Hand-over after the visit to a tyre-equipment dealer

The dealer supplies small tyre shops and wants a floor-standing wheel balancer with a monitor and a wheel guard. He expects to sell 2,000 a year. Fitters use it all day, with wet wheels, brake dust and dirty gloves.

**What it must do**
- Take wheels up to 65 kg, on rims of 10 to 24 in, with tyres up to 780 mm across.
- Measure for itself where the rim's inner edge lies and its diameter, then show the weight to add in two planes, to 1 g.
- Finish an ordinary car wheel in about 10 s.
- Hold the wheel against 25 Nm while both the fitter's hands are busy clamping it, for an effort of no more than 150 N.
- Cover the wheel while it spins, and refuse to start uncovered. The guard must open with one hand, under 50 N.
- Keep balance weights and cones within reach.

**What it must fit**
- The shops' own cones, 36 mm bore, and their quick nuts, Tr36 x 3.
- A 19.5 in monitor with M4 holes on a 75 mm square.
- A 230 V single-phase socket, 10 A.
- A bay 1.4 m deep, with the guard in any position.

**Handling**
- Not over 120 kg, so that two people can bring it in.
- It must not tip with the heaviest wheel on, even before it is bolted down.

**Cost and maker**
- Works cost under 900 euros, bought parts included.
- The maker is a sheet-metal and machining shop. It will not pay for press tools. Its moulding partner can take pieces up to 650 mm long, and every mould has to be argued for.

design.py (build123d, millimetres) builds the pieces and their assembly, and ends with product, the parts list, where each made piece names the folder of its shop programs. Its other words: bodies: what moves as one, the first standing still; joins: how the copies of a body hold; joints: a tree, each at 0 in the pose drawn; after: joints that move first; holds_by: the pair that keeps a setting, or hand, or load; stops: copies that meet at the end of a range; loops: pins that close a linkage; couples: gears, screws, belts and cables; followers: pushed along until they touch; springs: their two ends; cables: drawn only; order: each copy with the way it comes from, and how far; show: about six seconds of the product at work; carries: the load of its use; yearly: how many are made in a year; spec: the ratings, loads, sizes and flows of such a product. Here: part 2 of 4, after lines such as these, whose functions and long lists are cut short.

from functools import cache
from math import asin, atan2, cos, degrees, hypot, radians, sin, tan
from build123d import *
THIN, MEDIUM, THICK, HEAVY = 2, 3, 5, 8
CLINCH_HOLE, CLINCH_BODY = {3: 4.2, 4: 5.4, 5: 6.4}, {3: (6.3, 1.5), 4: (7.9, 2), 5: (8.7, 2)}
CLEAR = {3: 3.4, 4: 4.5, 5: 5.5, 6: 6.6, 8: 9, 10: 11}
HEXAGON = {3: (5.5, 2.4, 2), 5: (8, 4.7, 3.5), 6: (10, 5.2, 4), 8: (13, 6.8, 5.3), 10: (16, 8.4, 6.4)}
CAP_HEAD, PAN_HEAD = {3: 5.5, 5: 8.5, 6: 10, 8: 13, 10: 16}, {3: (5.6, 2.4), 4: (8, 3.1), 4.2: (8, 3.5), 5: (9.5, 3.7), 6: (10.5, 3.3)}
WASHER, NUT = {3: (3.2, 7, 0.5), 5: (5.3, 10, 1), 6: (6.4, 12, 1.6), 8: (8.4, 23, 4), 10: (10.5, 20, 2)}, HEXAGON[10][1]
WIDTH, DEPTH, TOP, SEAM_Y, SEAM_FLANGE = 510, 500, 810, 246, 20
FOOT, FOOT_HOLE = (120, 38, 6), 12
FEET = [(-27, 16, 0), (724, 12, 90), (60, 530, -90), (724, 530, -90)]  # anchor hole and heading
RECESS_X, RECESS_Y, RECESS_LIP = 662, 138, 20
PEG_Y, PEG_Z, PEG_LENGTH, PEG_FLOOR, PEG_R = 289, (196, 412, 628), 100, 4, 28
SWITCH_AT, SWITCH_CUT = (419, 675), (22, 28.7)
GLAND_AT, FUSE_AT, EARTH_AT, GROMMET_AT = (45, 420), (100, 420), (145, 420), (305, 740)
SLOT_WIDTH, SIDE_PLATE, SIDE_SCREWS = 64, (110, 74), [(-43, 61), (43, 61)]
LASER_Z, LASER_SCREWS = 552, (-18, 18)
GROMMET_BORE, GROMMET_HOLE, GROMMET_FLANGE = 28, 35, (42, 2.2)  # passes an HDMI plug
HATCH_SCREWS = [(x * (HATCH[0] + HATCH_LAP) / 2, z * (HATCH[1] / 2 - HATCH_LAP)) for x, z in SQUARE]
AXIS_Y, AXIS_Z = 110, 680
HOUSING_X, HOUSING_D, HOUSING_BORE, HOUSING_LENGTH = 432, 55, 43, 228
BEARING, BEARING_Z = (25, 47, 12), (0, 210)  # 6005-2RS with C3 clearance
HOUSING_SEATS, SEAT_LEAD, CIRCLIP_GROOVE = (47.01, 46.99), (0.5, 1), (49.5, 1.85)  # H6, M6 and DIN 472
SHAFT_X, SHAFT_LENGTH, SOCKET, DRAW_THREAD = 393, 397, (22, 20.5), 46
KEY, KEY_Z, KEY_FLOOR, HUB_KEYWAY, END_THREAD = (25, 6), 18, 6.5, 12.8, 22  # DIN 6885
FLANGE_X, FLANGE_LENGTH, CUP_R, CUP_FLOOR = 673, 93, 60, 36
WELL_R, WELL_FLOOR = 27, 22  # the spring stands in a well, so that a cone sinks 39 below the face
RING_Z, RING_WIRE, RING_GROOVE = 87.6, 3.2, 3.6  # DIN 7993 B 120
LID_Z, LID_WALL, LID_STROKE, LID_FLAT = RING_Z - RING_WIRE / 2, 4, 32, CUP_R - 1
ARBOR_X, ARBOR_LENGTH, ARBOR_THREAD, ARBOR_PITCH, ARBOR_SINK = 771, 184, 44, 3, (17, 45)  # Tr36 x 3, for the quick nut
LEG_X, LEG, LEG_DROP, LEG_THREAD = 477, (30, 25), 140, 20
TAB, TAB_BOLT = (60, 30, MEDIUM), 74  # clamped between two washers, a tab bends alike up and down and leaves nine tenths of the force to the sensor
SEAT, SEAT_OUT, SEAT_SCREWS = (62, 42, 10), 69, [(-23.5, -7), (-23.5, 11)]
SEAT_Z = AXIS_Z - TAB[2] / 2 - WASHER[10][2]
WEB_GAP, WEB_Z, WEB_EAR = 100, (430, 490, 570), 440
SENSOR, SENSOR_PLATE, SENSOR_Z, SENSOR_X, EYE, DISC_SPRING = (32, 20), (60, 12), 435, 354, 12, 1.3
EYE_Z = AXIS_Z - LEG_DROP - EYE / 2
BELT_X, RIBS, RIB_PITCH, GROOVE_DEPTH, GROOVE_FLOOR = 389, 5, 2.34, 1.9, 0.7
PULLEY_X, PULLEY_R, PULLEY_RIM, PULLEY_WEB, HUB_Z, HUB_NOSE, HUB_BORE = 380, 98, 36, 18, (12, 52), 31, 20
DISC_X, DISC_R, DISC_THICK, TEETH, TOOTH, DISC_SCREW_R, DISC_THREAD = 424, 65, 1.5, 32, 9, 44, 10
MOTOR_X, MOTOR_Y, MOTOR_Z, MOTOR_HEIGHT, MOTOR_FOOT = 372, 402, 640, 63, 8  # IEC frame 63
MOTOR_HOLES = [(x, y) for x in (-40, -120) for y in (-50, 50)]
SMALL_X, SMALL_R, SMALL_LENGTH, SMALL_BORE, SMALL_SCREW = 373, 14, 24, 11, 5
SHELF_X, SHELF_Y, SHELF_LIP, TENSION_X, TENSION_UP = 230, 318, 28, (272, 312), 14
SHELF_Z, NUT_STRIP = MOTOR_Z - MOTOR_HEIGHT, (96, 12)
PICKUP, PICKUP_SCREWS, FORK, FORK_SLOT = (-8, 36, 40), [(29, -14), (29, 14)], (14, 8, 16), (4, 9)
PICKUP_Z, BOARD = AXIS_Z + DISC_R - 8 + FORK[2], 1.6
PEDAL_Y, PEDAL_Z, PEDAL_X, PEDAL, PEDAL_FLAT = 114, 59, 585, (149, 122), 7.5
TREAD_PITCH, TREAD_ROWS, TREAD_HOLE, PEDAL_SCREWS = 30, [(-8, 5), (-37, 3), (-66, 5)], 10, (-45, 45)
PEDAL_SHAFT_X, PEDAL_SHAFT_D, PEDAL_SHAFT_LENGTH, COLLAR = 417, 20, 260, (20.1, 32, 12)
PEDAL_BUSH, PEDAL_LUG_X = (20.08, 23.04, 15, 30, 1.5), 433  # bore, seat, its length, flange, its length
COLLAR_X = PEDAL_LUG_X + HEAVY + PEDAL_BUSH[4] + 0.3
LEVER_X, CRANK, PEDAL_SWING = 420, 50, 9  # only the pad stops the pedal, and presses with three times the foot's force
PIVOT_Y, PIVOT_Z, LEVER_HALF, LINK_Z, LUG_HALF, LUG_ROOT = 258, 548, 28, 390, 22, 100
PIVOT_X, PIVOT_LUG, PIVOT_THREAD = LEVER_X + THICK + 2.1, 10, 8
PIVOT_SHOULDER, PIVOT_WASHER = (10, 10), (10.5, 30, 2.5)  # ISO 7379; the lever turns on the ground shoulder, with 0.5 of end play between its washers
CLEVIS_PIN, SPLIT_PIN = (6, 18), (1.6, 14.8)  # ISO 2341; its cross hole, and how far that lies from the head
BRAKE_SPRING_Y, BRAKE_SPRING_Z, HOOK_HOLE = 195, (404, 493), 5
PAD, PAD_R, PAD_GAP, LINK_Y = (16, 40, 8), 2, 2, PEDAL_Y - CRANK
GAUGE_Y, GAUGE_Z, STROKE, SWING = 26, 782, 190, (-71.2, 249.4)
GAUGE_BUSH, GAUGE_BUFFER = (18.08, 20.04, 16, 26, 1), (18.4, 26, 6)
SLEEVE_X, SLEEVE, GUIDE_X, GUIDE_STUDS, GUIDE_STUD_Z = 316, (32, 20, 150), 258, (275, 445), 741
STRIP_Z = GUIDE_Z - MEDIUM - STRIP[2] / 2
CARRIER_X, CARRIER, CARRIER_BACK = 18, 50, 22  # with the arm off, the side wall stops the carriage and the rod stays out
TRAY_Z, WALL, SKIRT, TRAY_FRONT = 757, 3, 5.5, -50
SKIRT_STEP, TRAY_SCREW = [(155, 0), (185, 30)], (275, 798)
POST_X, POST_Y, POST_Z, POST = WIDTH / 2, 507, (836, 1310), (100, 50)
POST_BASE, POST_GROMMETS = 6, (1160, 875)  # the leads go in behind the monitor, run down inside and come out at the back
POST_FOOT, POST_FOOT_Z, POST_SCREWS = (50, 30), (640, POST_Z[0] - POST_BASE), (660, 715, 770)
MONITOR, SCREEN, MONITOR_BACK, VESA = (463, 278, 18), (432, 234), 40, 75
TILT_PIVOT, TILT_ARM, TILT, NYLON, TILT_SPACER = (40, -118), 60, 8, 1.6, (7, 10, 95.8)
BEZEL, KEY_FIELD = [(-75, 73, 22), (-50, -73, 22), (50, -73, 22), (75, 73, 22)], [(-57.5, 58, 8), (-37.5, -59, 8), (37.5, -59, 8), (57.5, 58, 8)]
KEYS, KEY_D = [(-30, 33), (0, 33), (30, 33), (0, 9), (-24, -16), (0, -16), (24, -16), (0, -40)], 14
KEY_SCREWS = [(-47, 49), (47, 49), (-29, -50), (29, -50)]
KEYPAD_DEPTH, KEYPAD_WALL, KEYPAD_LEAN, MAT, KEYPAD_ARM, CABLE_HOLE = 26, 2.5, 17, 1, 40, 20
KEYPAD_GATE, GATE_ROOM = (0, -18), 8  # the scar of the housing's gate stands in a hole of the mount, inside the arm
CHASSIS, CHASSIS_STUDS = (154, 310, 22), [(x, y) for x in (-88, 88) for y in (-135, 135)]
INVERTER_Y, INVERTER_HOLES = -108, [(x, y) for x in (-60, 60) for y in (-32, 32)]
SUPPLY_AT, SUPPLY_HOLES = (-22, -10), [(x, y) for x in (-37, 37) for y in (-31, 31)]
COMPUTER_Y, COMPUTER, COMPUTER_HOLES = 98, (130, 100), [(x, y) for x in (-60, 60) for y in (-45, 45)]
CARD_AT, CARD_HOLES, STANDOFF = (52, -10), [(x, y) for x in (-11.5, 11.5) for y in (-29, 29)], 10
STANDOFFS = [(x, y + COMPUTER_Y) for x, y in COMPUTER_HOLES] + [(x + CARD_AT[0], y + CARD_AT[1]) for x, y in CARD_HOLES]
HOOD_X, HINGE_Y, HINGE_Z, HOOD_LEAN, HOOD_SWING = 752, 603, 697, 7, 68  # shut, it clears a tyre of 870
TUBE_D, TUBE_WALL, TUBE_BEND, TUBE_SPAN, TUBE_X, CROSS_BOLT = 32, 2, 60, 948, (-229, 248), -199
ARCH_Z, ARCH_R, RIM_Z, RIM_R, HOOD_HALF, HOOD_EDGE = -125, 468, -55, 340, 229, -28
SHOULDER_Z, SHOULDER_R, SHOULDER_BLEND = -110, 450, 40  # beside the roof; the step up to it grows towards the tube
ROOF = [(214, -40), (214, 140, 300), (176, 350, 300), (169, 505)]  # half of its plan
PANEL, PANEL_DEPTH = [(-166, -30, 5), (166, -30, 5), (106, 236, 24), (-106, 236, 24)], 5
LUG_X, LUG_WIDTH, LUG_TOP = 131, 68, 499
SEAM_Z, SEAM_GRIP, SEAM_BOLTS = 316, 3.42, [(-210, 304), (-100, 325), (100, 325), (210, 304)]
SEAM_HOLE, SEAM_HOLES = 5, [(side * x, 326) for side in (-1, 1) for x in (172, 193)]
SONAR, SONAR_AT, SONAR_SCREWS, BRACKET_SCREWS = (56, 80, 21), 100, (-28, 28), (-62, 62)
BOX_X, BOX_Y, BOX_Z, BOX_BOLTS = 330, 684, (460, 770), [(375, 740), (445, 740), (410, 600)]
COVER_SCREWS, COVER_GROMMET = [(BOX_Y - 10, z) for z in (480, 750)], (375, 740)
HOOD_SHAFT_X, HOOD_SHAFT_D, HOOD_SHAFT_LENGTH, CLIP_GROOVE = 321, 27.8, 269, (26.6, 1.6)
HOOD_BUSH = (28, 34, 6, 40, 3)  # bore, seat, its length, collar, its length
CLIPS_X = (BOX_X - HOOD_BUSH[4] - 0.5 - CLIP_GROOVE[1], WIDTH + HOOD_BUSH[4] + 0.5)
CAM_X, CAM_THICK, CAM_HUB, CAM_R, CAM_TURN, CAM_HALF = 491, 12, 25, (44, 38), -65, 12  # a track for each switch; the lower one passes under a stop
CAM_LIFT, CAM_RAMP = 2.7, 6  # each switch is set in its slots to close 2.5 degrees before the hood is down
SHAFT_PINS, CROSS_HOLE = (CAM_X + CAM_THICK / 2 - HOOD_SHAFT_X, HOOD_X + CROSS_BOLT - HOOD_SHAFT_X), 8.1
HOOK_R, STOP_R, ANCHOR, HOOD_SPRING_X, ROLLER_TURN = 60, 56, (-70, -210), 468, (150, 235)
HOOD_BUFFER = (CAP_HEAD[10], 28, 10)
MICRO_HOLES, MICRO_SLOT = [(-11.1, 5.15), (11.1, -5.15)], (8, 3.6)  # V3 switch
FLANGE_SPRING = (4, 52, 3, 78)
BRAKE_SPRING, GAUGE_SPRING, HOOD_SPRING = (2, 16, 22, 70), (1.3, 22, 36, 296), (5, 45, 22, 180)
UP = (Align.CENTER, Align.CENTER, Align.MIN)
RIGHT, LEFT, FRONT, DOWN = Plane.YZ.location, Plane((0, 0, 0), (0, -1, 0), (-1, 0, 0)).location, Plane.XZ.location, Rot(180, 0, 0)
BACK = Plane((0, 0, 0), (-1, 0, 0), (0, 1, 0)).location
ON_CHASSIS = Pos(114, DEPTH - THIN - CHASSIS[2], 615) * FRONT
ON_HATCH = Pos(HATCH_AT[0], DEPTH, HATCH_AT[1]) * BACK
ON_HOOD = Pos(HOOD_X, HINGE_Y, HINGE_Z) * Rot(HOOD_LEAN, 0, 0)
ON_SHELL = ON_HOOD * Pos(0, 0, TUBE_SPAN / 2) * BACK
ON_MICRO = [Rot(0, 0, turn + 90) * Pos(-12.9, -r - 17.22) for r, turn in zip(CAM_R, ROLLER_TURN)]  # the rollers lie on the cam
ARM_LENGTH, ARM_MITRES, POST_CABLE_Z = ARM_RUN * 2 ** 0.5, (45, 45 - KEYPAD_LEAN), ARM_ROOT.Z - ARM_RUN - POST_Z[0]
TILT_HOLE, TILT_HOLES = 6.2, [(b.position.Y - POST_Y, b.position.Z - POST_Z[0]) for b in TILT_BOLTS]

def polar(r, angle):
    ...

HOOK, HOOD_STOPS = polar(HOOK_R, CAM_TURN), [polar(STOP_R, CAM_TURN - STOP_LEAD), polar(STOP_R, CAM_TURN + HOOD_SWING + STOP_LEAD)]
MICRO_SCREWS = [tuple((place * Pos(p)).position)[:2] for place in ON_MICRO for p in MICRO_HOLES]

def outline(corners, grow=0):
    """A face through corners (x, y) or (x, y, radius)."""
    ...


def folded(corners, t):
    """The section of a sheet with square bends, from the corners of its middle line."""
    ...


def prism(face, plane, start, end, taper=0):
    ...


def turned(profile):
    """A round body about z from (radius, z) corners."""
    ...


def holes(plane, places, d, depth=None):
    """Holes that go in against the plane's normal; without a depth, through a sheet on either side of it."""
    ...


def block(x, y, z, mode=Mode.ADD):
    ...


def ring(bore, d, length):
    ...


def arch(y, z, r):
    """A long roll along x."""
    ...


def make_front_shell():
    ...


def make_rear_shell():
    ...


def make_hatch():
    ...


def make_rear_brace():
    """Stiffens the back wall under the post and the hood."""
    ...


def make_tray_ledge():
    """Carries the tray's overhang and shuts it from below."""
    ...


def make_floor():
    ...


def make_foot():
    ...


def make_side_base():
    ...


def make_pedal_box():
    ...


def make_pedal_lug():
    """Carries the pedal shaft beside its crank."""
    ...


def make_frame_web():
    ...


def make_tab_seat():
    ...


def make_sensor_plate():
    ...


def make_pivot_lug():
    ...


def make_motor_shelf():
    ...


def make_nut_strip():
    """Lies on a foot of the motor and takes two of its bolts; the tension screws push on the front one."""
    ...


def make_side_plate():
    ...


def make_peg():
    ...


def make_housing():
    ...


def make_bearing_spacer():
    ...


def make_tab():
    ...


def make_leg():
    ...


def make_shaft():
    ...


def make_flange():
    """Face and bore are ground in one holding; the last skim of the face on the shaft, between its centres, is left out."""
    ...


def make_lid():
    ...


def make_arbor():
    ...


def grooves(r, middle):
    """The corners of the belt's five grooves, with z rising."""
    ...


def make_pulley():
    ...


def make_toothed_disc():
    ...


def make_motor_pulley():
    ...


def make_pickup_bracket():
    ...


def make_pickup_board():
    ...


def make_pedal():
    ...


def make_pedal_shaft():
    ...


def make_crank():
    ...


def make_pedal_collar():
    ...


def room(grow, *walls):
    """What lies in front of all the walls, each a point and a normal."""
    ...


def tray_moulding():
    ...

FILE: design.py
def make_tray():
    with BuildPart() as tray:
        add(tray_moulding())
        for x in (0, WIDTH):
            holes(Plane.YZ.offset(x), [(TRAY_SCREW[0], TRAY_SCREW[1] - TRAY_Z)], CLEAR[5])
    return tray.part


# ---- Post, keypad and electronics

def square_tube(w, h):
    with BuildSketch() as section:
        RectangleRounded(w, h, 2 * THIN)
        RectangleRounded(w - 2 * THIN, h - 2 * THIN, THIN, mode=Mode.SUBTRACT)
    return section.sketch

def make_post():
    with BuildPart() as post:
        add(prism(square_tube(*POST), Plane.XY, 0, POST_Z[1] - POST_Z[0]))
        holes(Plane.YZ.offset(POST[0] / 2), TILT_HOLES, TILT_HOLE, POST[0])
        holes(Plane.XZ.offset(POST[1] / 2), [(0, POST_CABLE_Z)], CABLE_HOLE)
        for side, z in zip((1, -1), POST_GROMMETS):
            holes(Plane.XZ.offset(side * POST[1] / 2), [(0, z - POST_Z[0])], GROMMET_HOLE)
    return post.part


def make_post_base():
    """Closes the post and stands on its foot; both are welded all round, from outside."""
    with BuildPart() as base:
        with BuildSketch():
            RectangleRounded(*POST, 2 * THIN)
        extrude(amount=POST_BASE)
        holes(Plane.XY, [(0, POST[1] / 4)], 8)  # drain
    return base.part


def make_post_foot():
    x, y = POST_FOOT[0] / 2 - MEDIUM / 2, MEDIUM / 2
    with BuildPart() as foot:
        add(prism(folded([(-x, POST_FOOT[1]), (-x, y), (x, y), (x, POST_FOOT[1])], MEDIUM), Plane.XY, 0, POST_FOOT_Z[1] - POST_FOOT_Z[0]))
        holes(Plane.XZ, [(0, z - POST_FOOT_Z[0]) for z in POST_SCREWS], CLEAR[10])
    return foot.part


def make_monitor_plate():
    x, face, (y, z) = POST[0] / 2 + NYLON + THIN / 2, -MONITOR_BACK - THIN / 2, TILT_PIVOT
    with BuildPart() as plate:
        add(prism(folded([(-x, z - 16), (-x, face), (x, face), (x, z - 16)], THIN), Plane.XZ, -55, 55))
        fillet(plate.edges().filter_by(Axis.X).group_by(Axis.Z)[0], 8)
        holes(Plane.XY.offset(face), [(a * VESA / 2, b * VESA / 2) for a in (-1, 1) for b in (-1, 1)], CLEAR[4])  # VESA 75
        with BuildSketch(Plane.YZ):
            with Locations((y, z)):
                Circle(3.15)
            with BuildLine(mode=Mode.PRIVATE) as swing:
                CenterArc((y, z), TILT_ARM, 180 - TILT, 2 * TILT)
            SlotArc(swing.edge(), 6.3)
        extrude(amount=POST[0], both=True, mode=Mode.SUBTRACT)
    return plate.part


def make_tilt_spacer():
    return ring(*TILT_SPACER)


def make_keypad_arm():
    with BuildPart() as arm:
        add(prism(square_tube(KEYPAD_ARM, KEYPAD_ARM), Plane.XY, -KEYPAD_ARM, ARM_LENGTH + KEYPAD_ARM))
        split(bisect_by=Plane(Rot(ARM_MITRES[0], 0, 0)))
        split(bisect_by=Plane(Pos(0, 0, ARM_LENGTH) * Rot(ARM_MITRES[1], 0, 0)), keep=Keep.BOTTOM)
    return arm.part


def key_sheet(thick, screw):
    with BuildPart() as sheet:
        add(prism(outline(KEY_FIELD), Plane.XY, 0, thick))
        holes(Plane.XY, KEY_SCREWS, screw)
    return sheet.part


def make_keypad_mount():
    with BuildPart() as mount:
        add(key_sheet(MEDIUM, 3))
        holes(Plane.XY, [(0, 0)], CABLE_HOLE)
        holes(Plane.XY, [KEYPAD_GATE], GATE_ROOM)
    return mount.part


def make_keypad_board():
    return key_sheet(BOARD, 3.2)


def make_key_mat():
    with BuildPart() as mat:
        add(key_sheet(MAT, CLEAR[3]))
        holes(Plane.XY, KEYS, KEY_D - 2)
        with Locations(*KEYS):
            add(turned([(KEY_D / 2 - 1, 0), (KEY_D / 2, 0), (KEY_D / 2 - 0.2, 4.8, 1), (0, 4.8), (0, 2.6), (KEY_D / 2 - 1.2, 2.6)]))
    return mat.part


def make_key_plate():
    with BuildPart() as plate:
        add(key_sheet(MEDIUM, CLEAR[3]))
        holes(Plane.XY, KEYS, KEY_D + 1)
        with Locations(*[(x, y, MEDIUM) for x, y in KEY_SCREWS]):
            CounterSinkHole(CLEAR[3] / 2, 1.12 * 3, counter_sink_angle=90)
    return plate.part


def keypad_core():
    """The room behind the keypad's bezel, round its tub."""
    return prism(outline(BEZEL, -KEYPAD_WALL), Plane.XY, -9, -KEYPAD_WALL, 2) - keypad_tub()


def keypad_tub():
    return prism(outline(KEY_FIELD, 1 + KEYPAD_WALL), Plane.XY, 0, -KEYPAD_DEPTH, 1.5)


def make_keypad_housing():
    floor, seat = KEYPAD_WALL - KEYPAD_DEPTH, -MEDIUM - MAT - BOARD
    with BuildPart() as housing:
        add(prism(outline(BEZEL), Plane.XY, -8, 0, 2))
        fillet(housing.edges().group_by(Axis.Z)[-1], 2.5)
        add(keypad_core(), mode=Mode.SUBTRACT)
        add(keypad_tub())
        add(prism(outline(KEY_FIELD, 0.6), Plane.XY, 0, floor, 1.5), mode=Mode.SUBTRACT)
        with Locations(*[(x, y, floor) for x, y in KEY_SCREWS]):
            Cone(4, 3.6, seat - floor, align=UP)
        with Locations(*[(x, y, -KEYPAD_DEPTH) for x, y in KEY_SCREWS]):
            Cone(CLEAR[3] / 2, CLEAR[3] / 2 + 0.3, KEYPAD_DEPTH, align=UP, mode=Mode.SUBTRACT)
        holes(Plane.XY, [(0, 0)], CABLE_HOLE, KEYPAD_DEPTH)
    return housing.part


def make_chassis():
    x, face, foot, end = CHASSIS[0] / 2, -THIN / 2, THIN / 2 - CHASSIS[2], CHASSIS_STUDS[-1][0] + 10
    with BuildPart() as chassis:
        add(prism(folded([(-end, foot), (-x, foot), (-x, face), (x, face), (x, foot), (end, foot)], THIN), Plane.XZ, -CHASSIS[1] / 2, CHASSIS[1] / 2))
        holes(Plane.XY.offset(foot), CHASSIS_STUDS, 7)
        holes(Plane.XY, [(x, y + INVERTER_Y) for x, y in INVERTER_HOLES], CLINCH_HOLE[4])
        holes(Plane.XY, [(x + SUPPLY_AT[0], y + SUPPLY_AT[1]) for x, y in SUPPLY_HOLES], CLEAR[3])
        holes(Plane.XY, STANDOFFS, 4.2)
    return chassis.part


def make_computer_board():
    with BuildPart() as board:
        Box(*COMPUTER, BOARD, align=UP)
        holes(Plane.XY, COMPUTER_HOLES, 3.2)
    return board.part

# ---- Hood

def make_hood_box():
    left, right, web = BOX_X + THICK / 2, WIDTH - THICK / 2, DEPTH + THICK / 2
    cheek = Plane(Pos(right, HINGE_Y, HINGE_Z) * RIGHT)
    with BuildPart() as box:
        add(prism(folded([(left, BOX_Y), (left, web), (right, web), (right, BOX_Y)], THICK), Plane.XY, *BOX_Z))
        holes(Plane.XZ.offset(-web), BOX_BOLTS, CLEAR[10])
        holes(Plane.YZ.offset(WIDTH), [(HINGE_Y, HINGE_Z)], HOOD_BUSH[1] + 0.2, WIDTH)
        holes(Plane.YZ.offset(WIDTH), COVER_SCREWS, 5, WIDTH)
        holes(cheek, HOOD_STOPS, 10.3)
        holes(cheek, [ANCHOR], CLEAR[10])
        with BuildSketch(cheek):
            for k, turn in enumerate(ROLLER_TURN):
                with Locations(*MICRO_SCREWS[2 * k:2 * k + 2]):
                    SlotOverall(*MICRO_SLOT, rotation=turn)
        extrude(amount=THICK, both=True, mode=Mode.SUBTRACT)
    return box.part


def make_hood_buffer():
    return ring(*HOOD_BUFFER)


def make_hood_box_lid():
    return prism(outline([(0, 0, 10), (WIDTH - BOX_X, 0, 10), (WIDTH - BOX_X, BOX_Y + THIN - DEPTH, 2), (0, BOX_Y + THIN - DEPTH, 2)]), Plane.XY, 0, THIN)


def make_hood_box_cover():
    """Keeps fingers from the cam and the spring."""
    left, right, web, end = BOX_X - THIN / 2, WIDTH + THIN / 2, BOX_Y + 1.5 * THIN, COVER_SCREWS[0][0] - 10
    with BuildPart() as cover:
        add(prism(folded([(left, end), (left, web), (right, web), (right, end)], THIN), Plane.XY, *BOX_Z))
        holes(Plane.YZ.offset(WIDTH + THIN), COVER_SCREWS, CLEAR[5], WIDTH)
        holes(Plane.XZ.offset(-web), [COVER_GROMMET], GROMMET_HOLE)
    return cover.part


def make_hood_bush():
    bore, seat, length, collar, thick = HOOD_BUSH
    return turned([(bore / 2, thick), (bore / 2 + 0.1, -length), (seat / 2 - 0.1, -length), (seat / 2, 0), (collar / 2, 0), (collar / 2, thick)])


def make_hood_shaft():
    r, end = HOOD_SHAFT_D / 2, HOOD_SHAFT_LENGTH
    with BuildPart() as shaft:
        add(turned([(0, 0), (r - 1, 0), (r, 1), (r, end - 1), (r - 1, end), (0, end)]))
        with Locations(*[(0, 0, x - HOOD_SHAFT_X) for x in CLIPS_X]):
            add(ring(CLIP_GROOVE[0], 2 * r + 2, CLIP_GROOVE[1]), mode=Mode.SUBTRACT)
        holes(Plane.YZ.offset(r), [(0, SHAFT_PINS[0])], 6, 2 * r)
        holes(Plane.ZX.offset(r), [(SHAFT_PINS[1], 0)], CROSS_HOLE, 2 * r)
    return shaft.part


def cam_plate():
    with BuildPart() as cam:
        with BuildSketch():
            Circle(CAM_HUB)
            for r, turn in zip(CAM_R, ROLLER_TURN):
                shut, top = turn - HOOD_SWING, r + CAM_LIFT  # the lobe's top runs on past the shut place, as the buffer gives
                with BuildLine():
                    track = CenterArc((0, 0), r, shut + CAM_RAMP, HOOD_SWING)
                    Polyline(track @ 1, (0, 0), polar(top, shut - CAM_RAMP), polar(top, shut + 0.5), track @ 0)
                make_face()
            with Locations(polar(STOP_R / 2, CAM_TURN)):
                SlotCenterToCenter(STOP_R, 2 * CAM_HALF, rotation=CAM_TURN)
            Circle(HOOD_SHAFT_D / 2 + 0.1, mode=Mode.SUBTRACT)
        extrude(amount=CAM_THICK)
        holes(Plane.XY, [HOOK], 10)
    return cam.part


def make_hood_cam():
    with BuildPart() as cam:
        add(cam_plate())
        holes(Plane(Rot(0, 0, HOOD_LEAN) * Pos(30, 0, CAM_THICK / 2) * RIGHT), [(0, 0)], 6, 60)
    return cam.part


def make_hood_tube():
    start, side = TUBE_X
    with BuildPart() as tube:
        with BuildLine(Plane.XZ):
            FilletPolyline((start, 0), (side, 0), (side, TUBE_SPAN), (start, TUBE_SPAN), radius=TUBE_BEND)
        with BuildSketch(Plane.YZ.offset(start)):
            Circle(TUBE_D / 2)
            Circle(TUBE_D / 2 - TUBE_WALL, mode=Mode.SUBTRACT)
        sweep()
        for z in (0, TUBE_SPAN):
            holes(Plane.XY.offset(z + TUBE_D / 2), [(-LUG_X, 0), (LUG_X, 0)], CLEAR[6], TUBE_D)
        holes(Plane.XY.offset(TUBE_D / 2), [(CROSS_BOLT, 0)], CROSS_HOLE, TUBE_D)
        holes(Plane.YZ.offset(side + TUBE_D / 2), [(0, TUBE_SPAN / 2 + z) for z in BRACKET_SCREWS], 3.3, 5)
    return tube.part


@cache
def hood_body(w):
    """A hood shell's outside, from the seam at y = 0 to the tube; with w a wall, the room in it."""
    half, base = HOOD_HALF - w, HOOD_EDGE - 10
    with BuildPart() as body:
        add(turned([(0, -half), (RIM_R, -half), (RIM_R + 26, 2 - half), (RIM_R + 160, 28 - half), (RIM_R + 160, half - 28), (RIM_R + 26, half - 2), (RIM_R, half), (0, half)])
            .moved(Pos(0, 0, RIM_Z) * RIGHT * Rot(0, 0, -90)))
        add(arch(0, SHOULDER_Z, SHOULDER_R - w), mode=Mode.INTERSECT)
        block((-HOOD_HALF, HOOD_HALF), (-40, LUG_TOP), (base, ARCH_R), Mode.INTERSECT)
        fillet([e for e in body.faces().filter_by(GeomType.CYLINDER).sort_by(SortBy.AREA)[-1].edges() if e.length > 500], SHOULDER_BLEND - w)
        add(prism(outline(ROOF + [(-x, *rest) for x, *rest in ROOF[::-1]], -w), Plane.XY, base, ARCH_R, 1) & arch(0, ARCH_Z, ARCH_R - w))
        add(prism(outline(PANEL, w), Plane.XY, ARCH_R + ARCH_Z + 1, 240, 2) - arch(0, ARCH_Z, ARCH_R - PANEL_DEPTH - w), mode=Mode.SUBTRACT)
        add(room(w, ((0, 424, -25), (0, 1, 0.2)), ((LUG_X, 0, 0), (-1, 0, 0)), ((-LUG_X, 0, 0), (1, 0, 0))), mode=Mode.SUBTRACT)  # room for the hand
        for x in (-LUG_X, LUG_X):
            add(room(-w, ((0, LUG_TOP, 0), (0, -1, -0.04)), ((0, LUG_TOP, 18), (0, -0.72, -0.69)), ((0, 300, 0), (0, 1, 0)), ((0, 0, base - w), (0, 0, 1)),
                     ((x - LUG_WIDTH / 2, 0, 0), (1, 0, -0.03)), ((x + LUG_WIDTH / 2, 0, 0), (-1, 0, -0.03))))
        split(bisect_by=Plane((0, w, SEAM_Z), z_dir=(0, 1, -0.01 * w)))
    return body.part


@cache
def hood_moulding():
    tube, r = TUBE_SPAN / 2, TUBE_D / 2
    with BuildPart() as shell:
        add(hood_body(0))
        add(hood_body(WALL), mode=Mode.SUBTRACT)
        for x in (x + side for x, _ in SEAM_BOLTS[1:3] for side in (-11, 11)):  # gussets beside the seam's bolts
            add(room(0, ((x - 1, 0, SEAM_Z), (1, 0, 0.02)), ((x + 1, 0, SEAM_Z), (-1, 0, 0.02)), ((0, 1, 0), (0, 1, 0)), ((0, WALL, SEAM_Z + 1), (0, -0.55, 1))) & hood_body(0))
        for x in (x + side for x in (-LUG_X, LUG_X) for side in (-6, 6)):  # ribs that carry the lugs' screws to the tube
            add(room(0, ((x - 1, 0, -20), (1, 0, 0.01)), ((x + 1, 0, -20), (-1, 0, 0.01)), ((0, tube + r - 2, 0), (0, 1, 0))) & hood_body(0))
        add(arch(0, RIM_Z, RIM_R), mode=Mode.SUBTRACT)
        add(prism(outline([(-204, 0), (204, 0), (204, 290), (192, SEAM_Z, 8), (-192, SEAM_Z, 8), (-204, 290)]), Plane.XZ, 1, -WALL - 1), mode=Mode.SUBTRACT)
        add(prism(outline([(0, HOOD_EDGE), (444, HOOD_EDGE, 4), (447, 10, 4), (tube - r - 0.5, 10), (tube - r, -20), (LUG_TOP + 5, -22), (LUG_TOP + 5, -60), (0, -60)]), Plane.YZ, -240, 240), mode=Mode.SUBTRACT)
        add(arch(tube, 0, r), mode=Mode.SUBTRACT)  # saddle for the tube
        add(prism(outline([(tube - r, 0), (tube + r, 0), (tube + r + 1.3, -30), (tube - r - 1.3, -30)]), Plane.YZ, -240, 240), mode=Mode.SUBTRACT)
        holes(Plane.ZX.offset(tube - r), [(-150, 0)], 350, 60)  # the hand's cut-out
    return shell.part


def make_hood_shell():
    with BuildPart() as shell:
        add(hood_moulding())
        holes(Plane.XZ, SEAM_BOLTS, CLEAR[6], WALL + 2)
        holes(Plane.XZ, SEAM_HOLES, SEAM_HOLE, WALL + 2)
        holes(Plane.ZX.offset(LUG_TOP + 1), [(0, -LUG_X), (0, LUG_X)], CLEAR[6], 6)
    return shell.part


def make_sonar_bracket():
    end, half = SONAR_AT + SONAR[0] / 2, SONAR[1] / 2
    with BuildPart() as bracket:
        add(prism(outline([(-9, -84, 6), (SONAR_AT - 24, 4 - half, 10), (end, -half, 14), (end, half, 14), (SONAR_AT - 24, half - 4, 10), (-9, 84, 6)]), Plane.XY, 0, MEDIUM))
        add(prism(outline([(16, -46, 5), (62, -20, 5), (62, 20, 5), (16, 46, 5)]), Plane.XY, 0, MEDIUM), mode=Mode.SUBTRACT)
        holes(Plane.XY, [(0, y) for y in BRACKET_SCREWS] + [(SONAR_AT, y) for y in SONAR_SCREWS], CLEAR[4])
    return bracket.part


# ---- Springs

BRAKE_HOOKS = [Vector(LEVER_X + THICK + 1, BRAKE_SPRING_Y, z) for z in (BRAKE_SPRING_Z[0] - HOOK_HOLE / 2, BRAKE_SPRING_Z[1] + HOOK_HOLE / 2)]
HOOD_PINS = [Vector(HOOD_SPRING_X, HINGE_Y + y, HINGE_Z + z) for y, z in (ANCHOR, HOOK)]
HOOD_PULL = (HOOD_PINS[1] - HOOD_PINS[0]).normalized()
HOOD_HOOKS = [HOOD_PINS[0] - HOOD_PULL * 5, HOOD_PINS[1] + HOOD_PULL * 5]  # the hooks pass round the far sides of the screws


def coil(spring, fitted):
    return ring(spring[1] - 2 * spring[0], spring[1], fitted)


def make_flange_spring():
    return coil(FLANGE_SPRING, LID_Z - LID_WALL - WELL_FLOOR)


def make_brake_spring():
    return coil(BRAKE_SPRING, (BRAKE_HOOKS[1] - BRAKE_HOOKS[0]).length)


def make_gauge_spring():
    return coil(GAUGE_SPRING, SLEEVE_X - GAUGE_BUSH[4] - CARRIER_X - CARRIER)


def make_hood_spring():
    return coil(HOOD_SPRING, (HOOD_HOOKS[1] - HOOD_HOOKS[0]).length)


# ---- Bought parts

def hexagon(flats, height, bore=0):
    with BuildPart() as body:
        with BuildSketch():
            RegularPolygon(flats / 2, 6, major_radius=False)
            if bore:
                Circle(bore / 2, mode=Mode.SUBTRACT)
        extrude(amount=height)
    return body.part


@cache
def screw(kind, d, length):
    """A "cap", "hex", "pan", "sunk" or "set" screw whose head bears on z = 0."""
    with BuildPart() as body:
        add(turned([(0, -length), (0.4 * d, -length), (d / 2, 0.1 * d - length), (d / 2, 0), (0, 0)]))
        if kind == "hex":
            add(hexagon(HEXAGON[d][0], HEXAGON[d][2]))
        if kind == "cap":
            add(ring(0, CAP_HEAD[d], d))
        if kind == "pan":
            across, high = PAN_HEAD[d]
            add(turned([(0, 0), (across / 2, 0), (across / 2, high, 0.55 * high), (0, high)]))
        if kind == "sunk":
            add(turned([(0, 0), (1.12 * d, 0), (0, -1.12 * d)]))
        if kind in ("cap", "sunk", "set"):
            add(hexagon({"cap": 0.8, "sunk": 0.65, "set": 0.5}[kind] * d, d / 2).moved(Pos(0, 0, d / 2 if kind == "cap" else -d / 2)), mode=Mode.SUBTRACT)
    return body.part


@cache
def nut(d, lock=False):
    flats, high, _ = HEXAGON[d]
    return hexagon(flats, high, d) + ring(d, 0.94 * flats, high + max(0.3 * d, 1.6)) if lock else hexagon(flats, high, d)


def washer(d):
    return ring(*WASHER[d])


def clinch_nut(d):
    shank, (body, high) = CLINCH_HOLE[d], CLINCH_BODY[d]
    return turned([(d / 2, -0.9), (shank / 2, -0.9), (shank / 2, 0), (body / 2, 0), (body / 2, high), (d / 2, high)])


def plain_bush(bore, seat, length, flange, thick):
    return turned([(bore / 2, -length), (seat / 2, -length), (seat / 2, 0), (flange / 2, 0), (flange / 2, thick), (bore / 2, thick)])


def make_weld_stud():
    return turned([(0, 0), (3.25, 0), (3.25, 1), (2.5, 1), (2.5, 12), (0, 12)])


def circlip(bore, d, thick):
    with BuildPart() as clip:
        add(ring(bore, d, thick))
        block((-2.5, 2.5), (-d, 0), (0, thick), Mode.SUBTRACT)
    return clip.part


def make_snap_ring():
    with BuildPart() as wire:
        Torus(CUP_R, RING_WIRE / 2)
        block((-4, 4), (-2 * CUP_R, 0), (-RING_WIRE, RING_WIRE), Mode.SUBTRACT)
    return wire.part


def make_key():
    with BuildPart() as key:
        with BuildSketch():
            SlotOverall(*KEY)
        extrude(amount=KEY[1])
    return key.part


def make_eye_bolt():
    with BuildPart() as bolt:
        Cylinder(10, EYE)
        add(ring(0, 10, 160).moved(LEFT))
        Hole(5.05)
    return bolt.part


def make_disc_spring():
    return turned([(10, 0), (10, 1.1), (5.1, DISC_SPRING), (5.1, DISC_SPRING - 1.1)])


def make_force_sensor():
    r, high = SENSOR[0] / 2, SENSOR[1]
    return turned([(5.2, 0), (r, 0), (r, 7), (r - 2, 7), (r - 2, high - 7), (r, high - 7), (r, high), (5.2, high)])


def make_light_fork():
    with BuildPart() as fork:
        Box(*FORK, align=UP)
        block((-FORK_SLOT[0] / 2, FORK_SLOT[0] / 2), (-FORK[1], FORK[1]), (FORK[2] - FORK_SLOT[1], FORK[2]), Mode.SUBTRACT)
    return fork.part


def make_clevis():
    with BuildPart() as clevis:
        block((-6, 6), (-6, 6), (-7, 15))
        add(ring(0, 10, 24))
        block((-3, 3), (-6, 6), (-7, 12), Mode.SUBTRACT)
        holes(Plane.YZ, [(0, 0)], 6.05)
        holes(Plane.XY.offset(24), [(0, 0)], 6, 13)
    return clevis.part


def make_clevis_pin():
    r, length = CLEVIS_PIN[0] / 2, CLEVIS_PIN[1]
    with BuildPart() as pin:
        add(turned([(0, -length), (r - 0.8, -length), (r, 2 - length), (r, 0), (5, 0), (5, 1), (4, 2), (0, 2)]))
        holes(Plane.XZ, [(0, -SPLIT_PIN[1])], SPLIT_PIN[0])
    return pin.part


def make_split_pin():
    with BuildPart() as pin:
        Cylinder(0.67, 8, rotation=(90, 0, 0))
        add(ring(1.35, 2.7, 1.4).moved(Pos(0, 4.85, -0.7)))
        with Locations(*[Pos(0, -3.6) * Rot(0, 0, turn) for turn in (-60, 60)]):  # the legs are bent apart behind the clevis pin
            Box(0.65, 5, 1.2, align=(Align.CENTER, Align.MAX, Align.CENTER))
    return pin.part


def make_shoulder_screw():
    r, length, m = PIVOT_SHOULDER[0] / 2, PIVOT_SHOULDER[1], PIVOT_THREAD / 2
    with BuildPart() as body:
        add(turned([(0, -13), (m - 0.7, -13), (m, -12.3), (m, -2.8), (3.1, -2.8), (3.1, 0), (r, 0), (r, length), (8, length), (8, length + 7), (0, length + 7)]))
        add(hexagon(5, 4.2).moved(Pos(0, 0, length + 2.8)), mode=Mode.SUBTRACT)
    return body.part


def make_motor():
    with BuildPart() as motor:
        add(turned([(5.6, -1), (24, -1), (24, -6), (56, -6), (58.5, -17), (58.5, -32), (54, -32), (54, -141), (61, -141), (61, -190, 6), (0, -190), (0, -130), (5.6, -130)]))
        with BuildSketch(Plane.XY.offset(-32)):
            with PolarLocations(55, 24):
                Rectangle(12, 2.2)
        extrude(amount=-109)  # fins
        for side in (-1, 1):
            block((side * 31.7, side * 59.8), (-MOTOR_HEIGHT, MOTOR_FOOT - MOTOR_HEIGHT), (-130.5, -29.5))
            block((side * 31.7, side * 41), (-MOTOR_HEIGHT, -30), (-130.5, -29.5))
        block((-40, 40), (50, 104), (-107, -27))  # terminal box
        holes(Plane.XZ.offset(MOTOR_HEIGHT), [(y, x) for x, y in MOTOR_HOLES], 7, MOTOR_FOOT)
    return motor.part


def make_motor_shaft():
    with BuildPart() as shaft:
        add(ring(0, SMALL_BORE, 150).moved(Pos(0, 0, -127)))
        block((-2, 2), (0, 7), (3.5, 19.5))
    return shaft.part


def make_belt():
    apart = hypot(MOTOR_Y - AXIS_Y, MOTOR_Z - AXIS_Z)
    turn = 90 - degrees(asin((PULLEY_R - SMALL_R) / apart))
    big, small = ([(x + p, y) for p, y in (polar(r, turn), polar(r, -turn))] for x, r in ((0, PULLEY_R), (apart, SMALL_R)))
    ribs = [(PULLEY_R + 0.02, z) if r == PULLEY_R else (r + 0.4, z + (0.15 if k % 4 == 2 else -0.15)) for k, (r, z) in enumerate(grooves(PULLEY_R, 0))]
    with BuildPart() as belt:
        with BuildLine():
            ThreePointArc(big[0], (-PULLEY_R, 0), big[1])
            Line(big[1], small[1])
            ThreePointArc(small[1], (apart + SMALL_R, 0), small[0])
            Line(small[0], big[0])
        with BuildSketch(Plane((0, 0, 0), polar(1, turn) + (0,), polar(1, turn - 90) + (0,))):
            add(outline([*ribs, (PULLEY_R + 1.8, ribs[-1][1]), (PULLEY_R + 1.8, ribs[0][1])]))
        sweep()
    return belt.part


def make_potentiometer():
    with BuildPart() as body:
        add(turned([(0, -10), (12, -10, 0.8), (12, 0), (4, 0), (4, 8), (3.06, 8), (3.06, -1.5), (0, -1.5)]))
        block((-10.5, 10.5), (-17, 0), (-3.3, -1.9))
        for x in (-7.5, 0, 7.5):
            block((x - 1.1, x + 1.1), (-22, 0), (-3.8, -3.3))
        block((11, 12), (-1.2, 1.2), (-0.5, 1.5))
    return body.part


def make_microswitch():
    with BuildPart() as body:
        Box(27.8, 15.9, 10.3, align=UP)
        holes(Plane.XY, MICRO_HOLES, 3.1)
        for z in (0, 7.9):
            block((-13, -10), (7, 9.4), (z, z + 2.4))
        holes(Plane.XY.offset(9.3), [(-11.5, 8.2)], 1.6, 8.3)
        block((-9.25, -8.75), (-16, 0), (2.75, 7.55))
        for y in (4.5, -1.5):
            block((13, 21.9), (y - 0.25, y + 0.25), (2.75, 7.55))
    return body.part


def make_microswitch_lever():
    with BuildPart() as lever:
        Cylinder(0.7, 8.1)
        block((0, 25), (0.4, 0.9), (-2.2, 2.2))
        block((23.5, 26.5), (0.4, 3.6), (-2.2, 2.2))
        with Locations((25, 3.6)):
            Cylinder(2.4, 3.2)
    return lever.part


def make_rocker_switch():
    with BuildPart() as housing:
        Box(31, 25, 2.2, align=UP)
        block((-14.1, 14.1), (-10.85, 10.85), (-17, 0))
        add(prism(outline([(-14, -2), (14, -2), (14.8, -3.4), (14, -11), (-14, -11), (-14.8, -3.4)]), Plane.XZ, -5, 5))  # snap wedges
        block((-13.1, 13.1), (-10.15, 10.15), (-5.6, 3), Mode.SUBTRACT)
        holes(Plane.XZ.offset(10.6), [(0, 1.1)], 1.3, 21.2)
        with Locations(*[(x, y, -21.5) for x in (0, 10) for y in (-5.5, 5.5)]):
            Box(0.8, 6.3, 9)
    return housing.part


def make_rocker():
    with BuildPart() as rocker:
        add(prism(outline([(-12.6, -2), (12.6, -2), (12, 4), (0, 1.6), (-12, 4)]), Plane.XZ, -10, 10))
        Cylinder(0.6, 21.1, rotation=(90, 0, 0))
    return rocker.part


def make_gland():
    return turned([(3.7, -8), (8, -8), (8, 0), (9.5, 0), (9.5, 25, 5), (3.7, 25)]) + hexagon(19, 3.5, 8)


def make_fuse_holder():
    return turned([(0, -30), (5, -30), (5, -10), (6, -10), (6, 0), (7.5, 0), (7.5, 3), (6, 3), (6, 10, 1), (0, 10)])

def make_grommet():
    bore, groove, r, lip = GROMMET_BORE / 2, GROMMET_HOLE / 2, GROMMET_FLANGE[0] / 2, GROMMET_FLANGE[1]
    return turned([(bore, -THIN - lip), (r, -THIN - lip, 0.8), (r, -THIN, 0.8), (groove, -THIN), (groove, 0), (r, 0, 0.8), (r, lip, 0.8), (bore, lip)])

def make_plug():
    with BuildPart() as plug:
        add(turned([(0, 0), (18.4, 0), (18.4, 17.5), (19.7, 17.5), (19.7, 26, 4), (0, 26)]))
        add(prism(outline([(-14, -13, 4), (30, -10, 4), (30, 10, 4), (-14, 13, 4)]), Plane.XY, 26, 50))
        with Locations(*[Pos(30 + 4 * k, 0, 38) * RIGHT for k in range(7)]):  # ribbed bend relief
            add(turned([(0, 0), (5.5, 0), (5.5, 1.5), (8.5, 1.5), (8.5, 4), (0, 4)]))
        with Locations((0, -9.5, -19), (0, 9.5, -19)):
            add(turned([(0, 0), (2.4, 0, 1.6), (2.4, 19), (0, 19)]))
    return plug.part


def make_monitor():
    with BuildPart() as monitor:
        with BuildSketch():
            RectangleRounded(*MONITOR[:2], 5)
        extrude(amount=-MONITOR[2])
        with BuildSketch(Plane.XY.offset(-MONITOR[2])):
            RectangleRounded(320, 190, 20)
        extrude(amount=MONITOR[2] - MONITOR_BACK, taper=20)
        with Locations((0, 5, 0)):
            Box(*SCREEN, 6, mode=Mode.SUBTRACT)
        add(ring(8, 12, 2).moved(Pos(183, -127, -2)), mode=Mode.SUBTRACT)  # its button
        holes(Plane(Pos(0, 0, -MONITOR_BACK) * DOWN), [(a * VESA / 2, b * VESA / 2) for a in (-1, 1) for b in (-1, 1)], 4, 10)
    return monitor.part


def make_inverter():
    with BuildPart() as inverter:
        Box(130, 80, 4, align=UP)
        with GridLocations(9.8, 0, 11, 1):
            Box(3, 80, 30, align=UP)  # heat sink
        block((-51, 51), (-40, 40), (30, 92))
        holes(Plane.XY.offset(4), INVERTER_HOLES, CLEAR[4], 4)
    return inverter.part


def make_supply():
    with BuildPart() as supply:
        Box(99, 82, 30, align=UP)
        block((32.5, 50), (-41, 41), (17, 30), Mode.SUBTRACT)  # terminals
        holes(Plane(DOWN), SUPPLY_HOLES, 3, 3)
    return supply.part


def make_display_card():
    with BuildPart() as card:
        Box(30, 65, BOARD, align=UP)
        block((-7, 15), (-22, 22), (0, 6))
        holes(Plane.XY, CARD_HOLES, 3.2)
    return card.part


def make_laser():
    with BuildPart() as laser:
        add(prism(outline([(-25, -12, 6), (25, -12, 6), (25, 12, 6), (-25, 12, 6)]), Plane.XY, 0, 3))
        add(prism(outline([(-10, 0), (12, 0), (18, 20, 3), (0, 50, 3), (-18, 38, 3), (-10, 22)]), Plane.YZ, -11, 11))
        holes(Plane.XY, [(y, 0) for y in LASER_SCREWS], CLEAR[4])
    return laser.part


def make_sonar():
    with BuildPart() as sonar:
        with BuildSketch():
            RectangleRounded(*SONAR[:2], 16)
        extrude(amount=-SONAR[2])
        fillet(sonar.edges().group_by(Axis.Z)[0], 4)
        holes(Plane(Pos(0, 0, -SONAR[2]) * DOWN), [(0, -12), (0, 12)], 16, 3)
        holes(Plane.XY, [(0, y) for y in SONAR_SCREWS], 4, 10)
    return sonar.part


def spindle(x):
    return Pos(x, AXIS_Y, AXIS_Z) * RIGHT


def gauge(x, turn=0):
    return Pos(x, GAUGE_Y, GAUGE_Z) * RIGHT * Rot(0, 0, turn)


def hinge(x, y=0, z=0):
    return Pos(x, HINGE_Y + y, HINGE_Z + z) * RIGHT


def many(piece, *places):
    return [place * piece for place in places]


if __name__ == "__main__":
    inside, back, leg = WIDTH - THIN, DEPTH - THIN, Pos(LEG_X, AXIS_Y, 0)
    motor, pivot = Pos(0, MOTOR_Y, MOTOR_Z), Pos(0, PIVOT_Y, PIVOT_Z)
    pedal, link = Pos(0, PEDAL_Y, PEDAL_Z), Pos(LEVER_X + THICK / 2, LINK_Y, 0)
    sides = [Rot(0, 0, 0), Rot(0, 0, 180)]
    stacks = [leg * Pos(0, 0, SENSOR_Z) * DOWN, Pos(SENSOR_X, AXIS_Y, EYE_Z) * LEFT]  # each rod bears on its plate through a sensor; springs behind the plate preload it
    pickups = [Pos(DISC_X + DISC_THICK / 2, AXIS_Y, PICKUP_Z + BOARD) * DOWN, Pos(CARRIER_X + CARRIER / 2, GAUGE_Y + CARRIER_BACK + BOARD, STRIP_Z) * FRONT * Rot(0, 0, -90)]
    clevises = [link * Pos(0, 0, PEDAL_Z), link * Pos(0, 0, LINK_Z) * DOWN]
    clevis_pins = [link * Pos(-6, 0, z) * LEFT for z in (PEDAL_Z, LINK_Z)]
    studs = [Pos(x, THIN, GUIDE_STUD_Z) * BACK for x in GUIDE_STUDS] + [ON_CHASSIS * Pos(x, y, -CHASSIS[2]) for x, y in CHASSIS_STUDS] + [Pos(EARTH_AT[0], back, EARTH_AT[1]) * FRONT]
    grips = [MEDIUM, MEDIUM, THIN, THIN, THIN + 1, THIN, 2]  # under each stud's washer; the fifth and the last hold an earth terminal
    side_screws = [Pos(0, AXIS_Y + y, AXIS_Z + z) for y, z in SIDE_SCREWS]
    laser_screws = [Pos(0, AXIS_Y + y, LASER_Z) for y in LASER_SCREWS]
    tray_sides = [Pos(0, *TRAY_SCREW) * LEFT, Pos(WIDTH, *TRAY_SCREW) * RIGHT]
    grommets = [Pos(x, y, z) * BACK for (x, z), y in ((GROMMET_AT, DEPTH), (COVER_GROMMET, BOX_Y + 2 * THIN))]
    grommets += [Pos(POST_X, POST_Y, z) * way * Pos(0, 0, POST[1] / 2) for z, way in zip(POST_GROMMETS, (FRONT, BACK))]
    hatch_screws = [ON_HATCH * Pos(p) for p in HATCH_SCREWS]
    pegs = [Pos(0, PEG_Y, z) * LEFT for z in PEG_Z]
    motor_bolts = [Pos(MOTOR_X + x, MOTOR_Y + y, SHELF_Z) for x, y in MOTOR_HOLES]
    rear_bolts = [Pos(POST_X, DEPTH, z) * BACK for z in POST_SCREWS] + [Pos(x, DEPTH, z) * BACK for x, z in BOX_BOLTS]
    lugs = [ON_SHELL * side * Pos(x, 0, 0) * BACK for side in sides for x in (-LUG_X, LUG_X)]
    seam = [ON_SHELL * Pos(x, 0, z) * BACK for x, z in SEAM_BOLTS]
    sonar = ON_HOOD * Pos(TUBE_X[1] + TUBE_D / 2, 0, TUBE_SPAN / 2) * RIGHT
    micros, switch = [hinge(WIDTH - THICK - 10.3) * place for place in ON_MICRO], Pos(0, *SWITCH_AT) * LEFT * Rot(0, 0, 90)
    pot, ear = gauge(CARRIER_X, 180), POST[0] / 2 + NYLON + THIN
    plug = Pos(-240, 505, 19.7) * LEFT

    assembly = Compound(children=[
        Pos(0, 0, FOOT[2]) * make_floor(),  # Floor-1
        *many(make_foot(), *[Pos(x, y) * Rot(0, 0, turn) for x, y, turn in FEET]),  # Foot
        make_front_shell(),  # Front shell-1
        make_rear_shell(),  # Rear shell-1
        make_rear_brace(),  # Rear brace-1
        Pos(0, 0, TRAY_Z - THIN) * make_tray_ledge(),  # Tray ledge-1
        make_pedal_box(),  # Pedal box-1
        pedal * Pos(PEDAL_LUG_X) * RIGHT * make_pedal_lug(),  # Pedal lug-1
        make_side_base(),  # Side base-1
        *many(make_frame_web(), Pos(0, AXIS_Y - WEB_GAP / 2) * FRONT, Pos(0, AXIS_Y + WEB_GAP / 2 + THICK) * FRONT),  # Frame web
        *many(make_tab_seat(), *[leg * side * Pos(0, SEAT_OUT, SEAT_Z - SEAT[2]) for side in sides]),  # Tab seat
        *many(make_sensor_plate(), leg * Pos(0, 0, SENSOR_Z) * Rot(0, 0, 90), Pos(SENSOR_X, AXIS_Y, EYE_Z) * RIGHT),  # Sensor plate
        pivot * Pos(PIVOT_X) * RIGHT * make_pivot_lug(),  # Pivot lug-1
        Pos(0, 0, SHELF_Z) * make_motor_shelf(),  # Motor shelf-1
        *many(make_weld_stud(), *studs),  # Weld stud
        *many(washer(5), *[p * Pos(0, 0, grip) for p, grip in zip(studs, grips)]),  # Stud washer
        *many(nut(5), *[p * Pos(0, 0, grip + 1) for p, grip in zip(studs, grips)]),  # Stud nut
        *many(ring(5.3, 10, 1), studs[-1] * Pos(0, 0, 1), studs[4] * Pos(0, 0, THIN)),  # Earth terminal
        *many(hexagon(17, 8, 10), *[p * Pos(0, 0, -THIN - THICK) * DOWN for p in rear_bolts]),  # Weld nut
        *many(clinch_nut(5), *[p * Pos(inside) * LEFT for p in side_screws], *[p * Pos(0, 0, -THIN) * DOWN for p in tray_sides + hatch_screws]),  # Clinch nut M5
        *many(clinch_nut(4), *[p * Pos(inside) * LEFT for p in laser_screws], *[ON_CHASSIS * Pos(x, y + INVERTER_Y, -THIN) * DOWN for x, y in INVERTER_HOLES]),  # Clinch nut M4
        *many(clinch_nut(3), *[pickups[1] * Pos(x, y, BOARD + THIN) for x, y in PICKUP_SCREWS]),  # Clinch nut M3
        spindle(WIDTH) * make_side_plate(),  # Side plate-1
        *many(screw("pan", 5, 10), *[p * Pos(WIDTH + THIN) * RIGHT for p in side_screws]),  # Side screw
        ON_HATCH * make_hatch(),  # Hatch-1
        *many(screw("pan", 5, 10), *[p * Pos(0, 0, THIN) for p in hatch_screws]),  # Hatch screw
        *many(make_peg(), *pegs),  # Peg
        *many(washer(6), *[p * Pos(0, 0, PEG_FLOOR) for p in pegs]),  # Peg washer
        *many(screw("cap", 6, 16), *[p * Pos(0, 0, PEG_FLOOR + WASHER[6][2]) for p in pegs]),  # Peg screw
        *many(nut(6, True), *[p * Pos(0, 0, -THIN) * DOWN for p in pegs]),  # Peg nut
        Pos(0, 0, TRAY_Z) * make_tray(),  # Tray-1
        *many(screw("pan", 5, 12), *[p * Pos(0, 0, SKIRT - 0.65) for p in tray_sides]),  # Tray screw

        spindle(HOUSING_X) * make_housing(),  # Housing-1
        *many(make_tab(), *[leg * side * Pos(0, HOUSING_D / 2, AXIS_Z) * Rot(0, 0, 90) for side in sides]),  # Tab
        spindle(LEG_X - LEG[1] / 2) * make_leg(),  # Leg-1
        *many(ring(32.2, *BEARING[1:]), *[spindle(HOUSING_X + z) for z in BEARING_Z]),  # Outer ring
        *many(ring(BEARING[0], 32, BEARING[2]), *[spindle(HOUSING_X + z) for z in BEARING_Z]),  # Inner ring
        spindle(HOUSING_X + BEARING_Z[1] + BEARING[2]) * circlip(41, CIRCLIP_GROOVE[0], 1.75),  # Bore circlip-1
        spindle(HOUSING_X + BEARING[2]) * make_bearing_spacer(),  # Bearing spacer-1
        spindle(SHAFT_X) * make_shaft(),  # Shaft-1
        spindle(FLANGE_X) * make_flange(),  # Flange-1
        spindle(FLANGE_X + WELL_FLOOR) * make_flange_spring(),  # Flange spring-1
        spindle(FLANGE_X + LID_Z) * DOWN * make_lid(),  # Lid-1
        spindle(FLANGE_X + RING_Z) * make_snap_ring(),  # Snap ring-1
        spindle(ARBOR_X) * make_arbor(),  # Arbor-1
        spindle(ARBOR_X + ARBOR_LENGTH - ARBOR_SINK[1]) * screw("cap", 10, 160),  # Draw screw-1
        Pos(SHAFT_X + KEY_Z, AXIS_Y, AXIS_Z + KEY_FLOOR) * make_key(),  # Key-1
        spindle(PULLEY_X) * make_pulley(),  # Pulley-1
        spindle(DISC_X) * make_toothed_disc(),  # Toothed disc-1
        *many(screw("pan", 4, 10), *[spindle(DISC_X + DISC_THICK) * Pos(polar(DISC_SCREW_R, 120 * k)) for k in range(3)]),  # Disc screw
        spindle(PULLEY_X + HUB_Z[0]) * DOWN * washer(8),  # End washer-1
        spindle(PULLEY_X + HUB_Z[0] - WASHER[8][2]) * DOWN * screw("hex", 8, 20),  # End screw-1
        *many(washer(10), *[leg * side * Pos(0, TAB_BOLT, z) for z in (SEAT_Z, AXIS_Z + TAB[2] / 2) for side in sides]),  # Tab washer
        *many(screw("hex", 10, 20), *[leg * side * Pos(0, TAB_BOLT, AXIS_Z + TAB[2] / 2 + WASHER[10][2]) for side in sides]),  # Tab bolt
        leg * Pos(0, 0, AXIS_Z - LEG_DROP + LEG_THREAD - 2) * screw("rod", 10, 160),  # Sensor stud-1
        leg * Pos(0, 0, EYE_Z) * make_eye_bolt(),  # Eye bolt-1
        leg * Pos(0, 0, EYE_Z - EYE / 2) * DOWN * nut(10),  # Eye nut-1
        *many(nut(10), *[p * Pos(0, 0, -SENSOR_PLATE[1] - SENSOR[1] - NUT) for p in stacks]),  # Seat nut
        *many(make_force_sensor(), *[p * Pos(0, 0, -SENSOR_PLATE[1] - SENSOR[1]) for p in stacks]),  # Force sensor
        *many(make_disc_spring(), *[p * Pos(0, 0, 2 * k * DISC_SPRING) * Rot(180 * k, 0, 0) for k in (0, 1) for p in stacks]),  # Disc spring
        *many(washer(10), *[p * Pos(0, 0, 2 * DISC_SPRING) for p in stacks]),  # Preload washer
        *many(nut(10, True), *[p * Pos(0, 0, 2 * DISC_SPRING + 2) for p in stacks]),  # Preload nut
        leg * Pos(0, 0, SEAT_Z) * make_pickup_bracket(),  # Pickup bracket-1
        *many(screw("pan", 4, 10), *[leg * Pos(x, SEAT_OUT + y, SEAT_Z + MEDIUM) for x, y in SEAT_SCREWS]),  # Bracket screw
        *many(make_pickup_board(), *pickups),  # Pickup board
        *many(make_light_fork(), *[p * Pos(0, 0, BOARD) for p in pickups]),  # Light fork
        *many(screw("pan", 3, 6), *[p * Pos(hole) * DOWN for p in pickups for hole in PICKUP_SCREWS]),  # Pickup screw

        motor * Pos(MOTOR_X) * RIGHT * make_motor(),  # Motor-1
        motor * Pos(MOTOR_X) * RIGHT * make_motor_shaft(),  # Motor shaft-1
        motor * Pos(SMALL_X) * RIGHT * Rot(0, 0, 90) * make_motor_pulley(),  # Motor pulley-1
        motor * Pos(SMALL_X + SMALL_SCREW, 0, 13) * screw("set", 5, 6),  # Pulley screw-1
        spindle(BELT_X) * Rot(0, 0, degrees(atan2(MOTOR_Z - AXIS_Z, MOTOR_Y - AXIS_Y))) * make_belt(),  # Belt-1
        *many(washer(6), *[p * Pos(0, 0, -THICK) * DOWN for p in motor_bolts]),  # Motor washer
        *many(screw("hex", 6, 25), *[p * Pos(0, 0, -THICK - 1.6) * DOWN for p in motor_bolts]),  # Motor bolt
        *many(make_nut_strip(), *[Pos((a.position + b.position) / 2) * Pos(0, 0, MOTOR_FOOT) for a, b in zip(motor_bolts, motor_bolts[2:])]),  # Nut strip
        *many(screw("hex", 6, 40), *[Pos(x, MOTOR_Y + MOTOR_HOLES[0][1] - NUT_STRIP[1] / 2 - 40, SHELF_Z + TENSION_UP) * FRONT for x in TENSION_X]),  # Tension screw
        *many(nut(6), *[Pos(x, SHELF_Y, SHELF_Z + TENSION_UP) * FRONT for x in TENSION_X]),  # Tension nut

        pedal * Pos(PEDAL_SHAFT_X) * RIGHT * make_pedal_shaft(),  # Pedal shaft-1
        pedal * Pos(LEVER_X) * RIGHT * make_crank(),  # Crank-1
        *many(plain_bush(*PEDAL_BUSH), pedal * Pos(PEDAL_LUG_X + HEAVY) * RIGHT, pedal * Pos(RECESS_X) * LEFT),  # Pedal bush
        pedal * Pos(COLLAR_X) * RIGHT * make_pedal_collar(),  # Pedal collar-1
        pedal * Pos(COLLAR_X + COLLAR[2] / 2, 0, COLLAR[1] / 2) * screw("set", 6, 6),  # Collar screw-1
        pedal * Pos(PEDAL_X, 0, PEDAL_FLAT) * make_pedal(),  # Pedal-1
        *many(screw("sunk", 6, 16), *[pedal * Pos(PEDAL_X + x, 0, PEDAL_FLAT + THICK) for x in PEDAL_SCREWS]),  # Pedal screw
        link * Pos(0, 0, LINK_Z - 15) * screw("rod", 6, 300),  # Link rod-1
        *many(make_clevis(), *clevises),  # Clevis
        *many(nut(6), *[p * Pos(0, 0, 24) for p in clevises]),  # Link nut
        *many(make_clevis_pin(), *clevis_pins),  # Clevis pin
        *many(washer(6), *[p * Pos(0, 0, -12) * DOWN for p in clevis_pins]),  # Clevis washer

        *many(make_split_pin(), *[p * Pos(0, 0, -SPLIT_PIN[1]) for p in clevis_pins]),  # Split pin
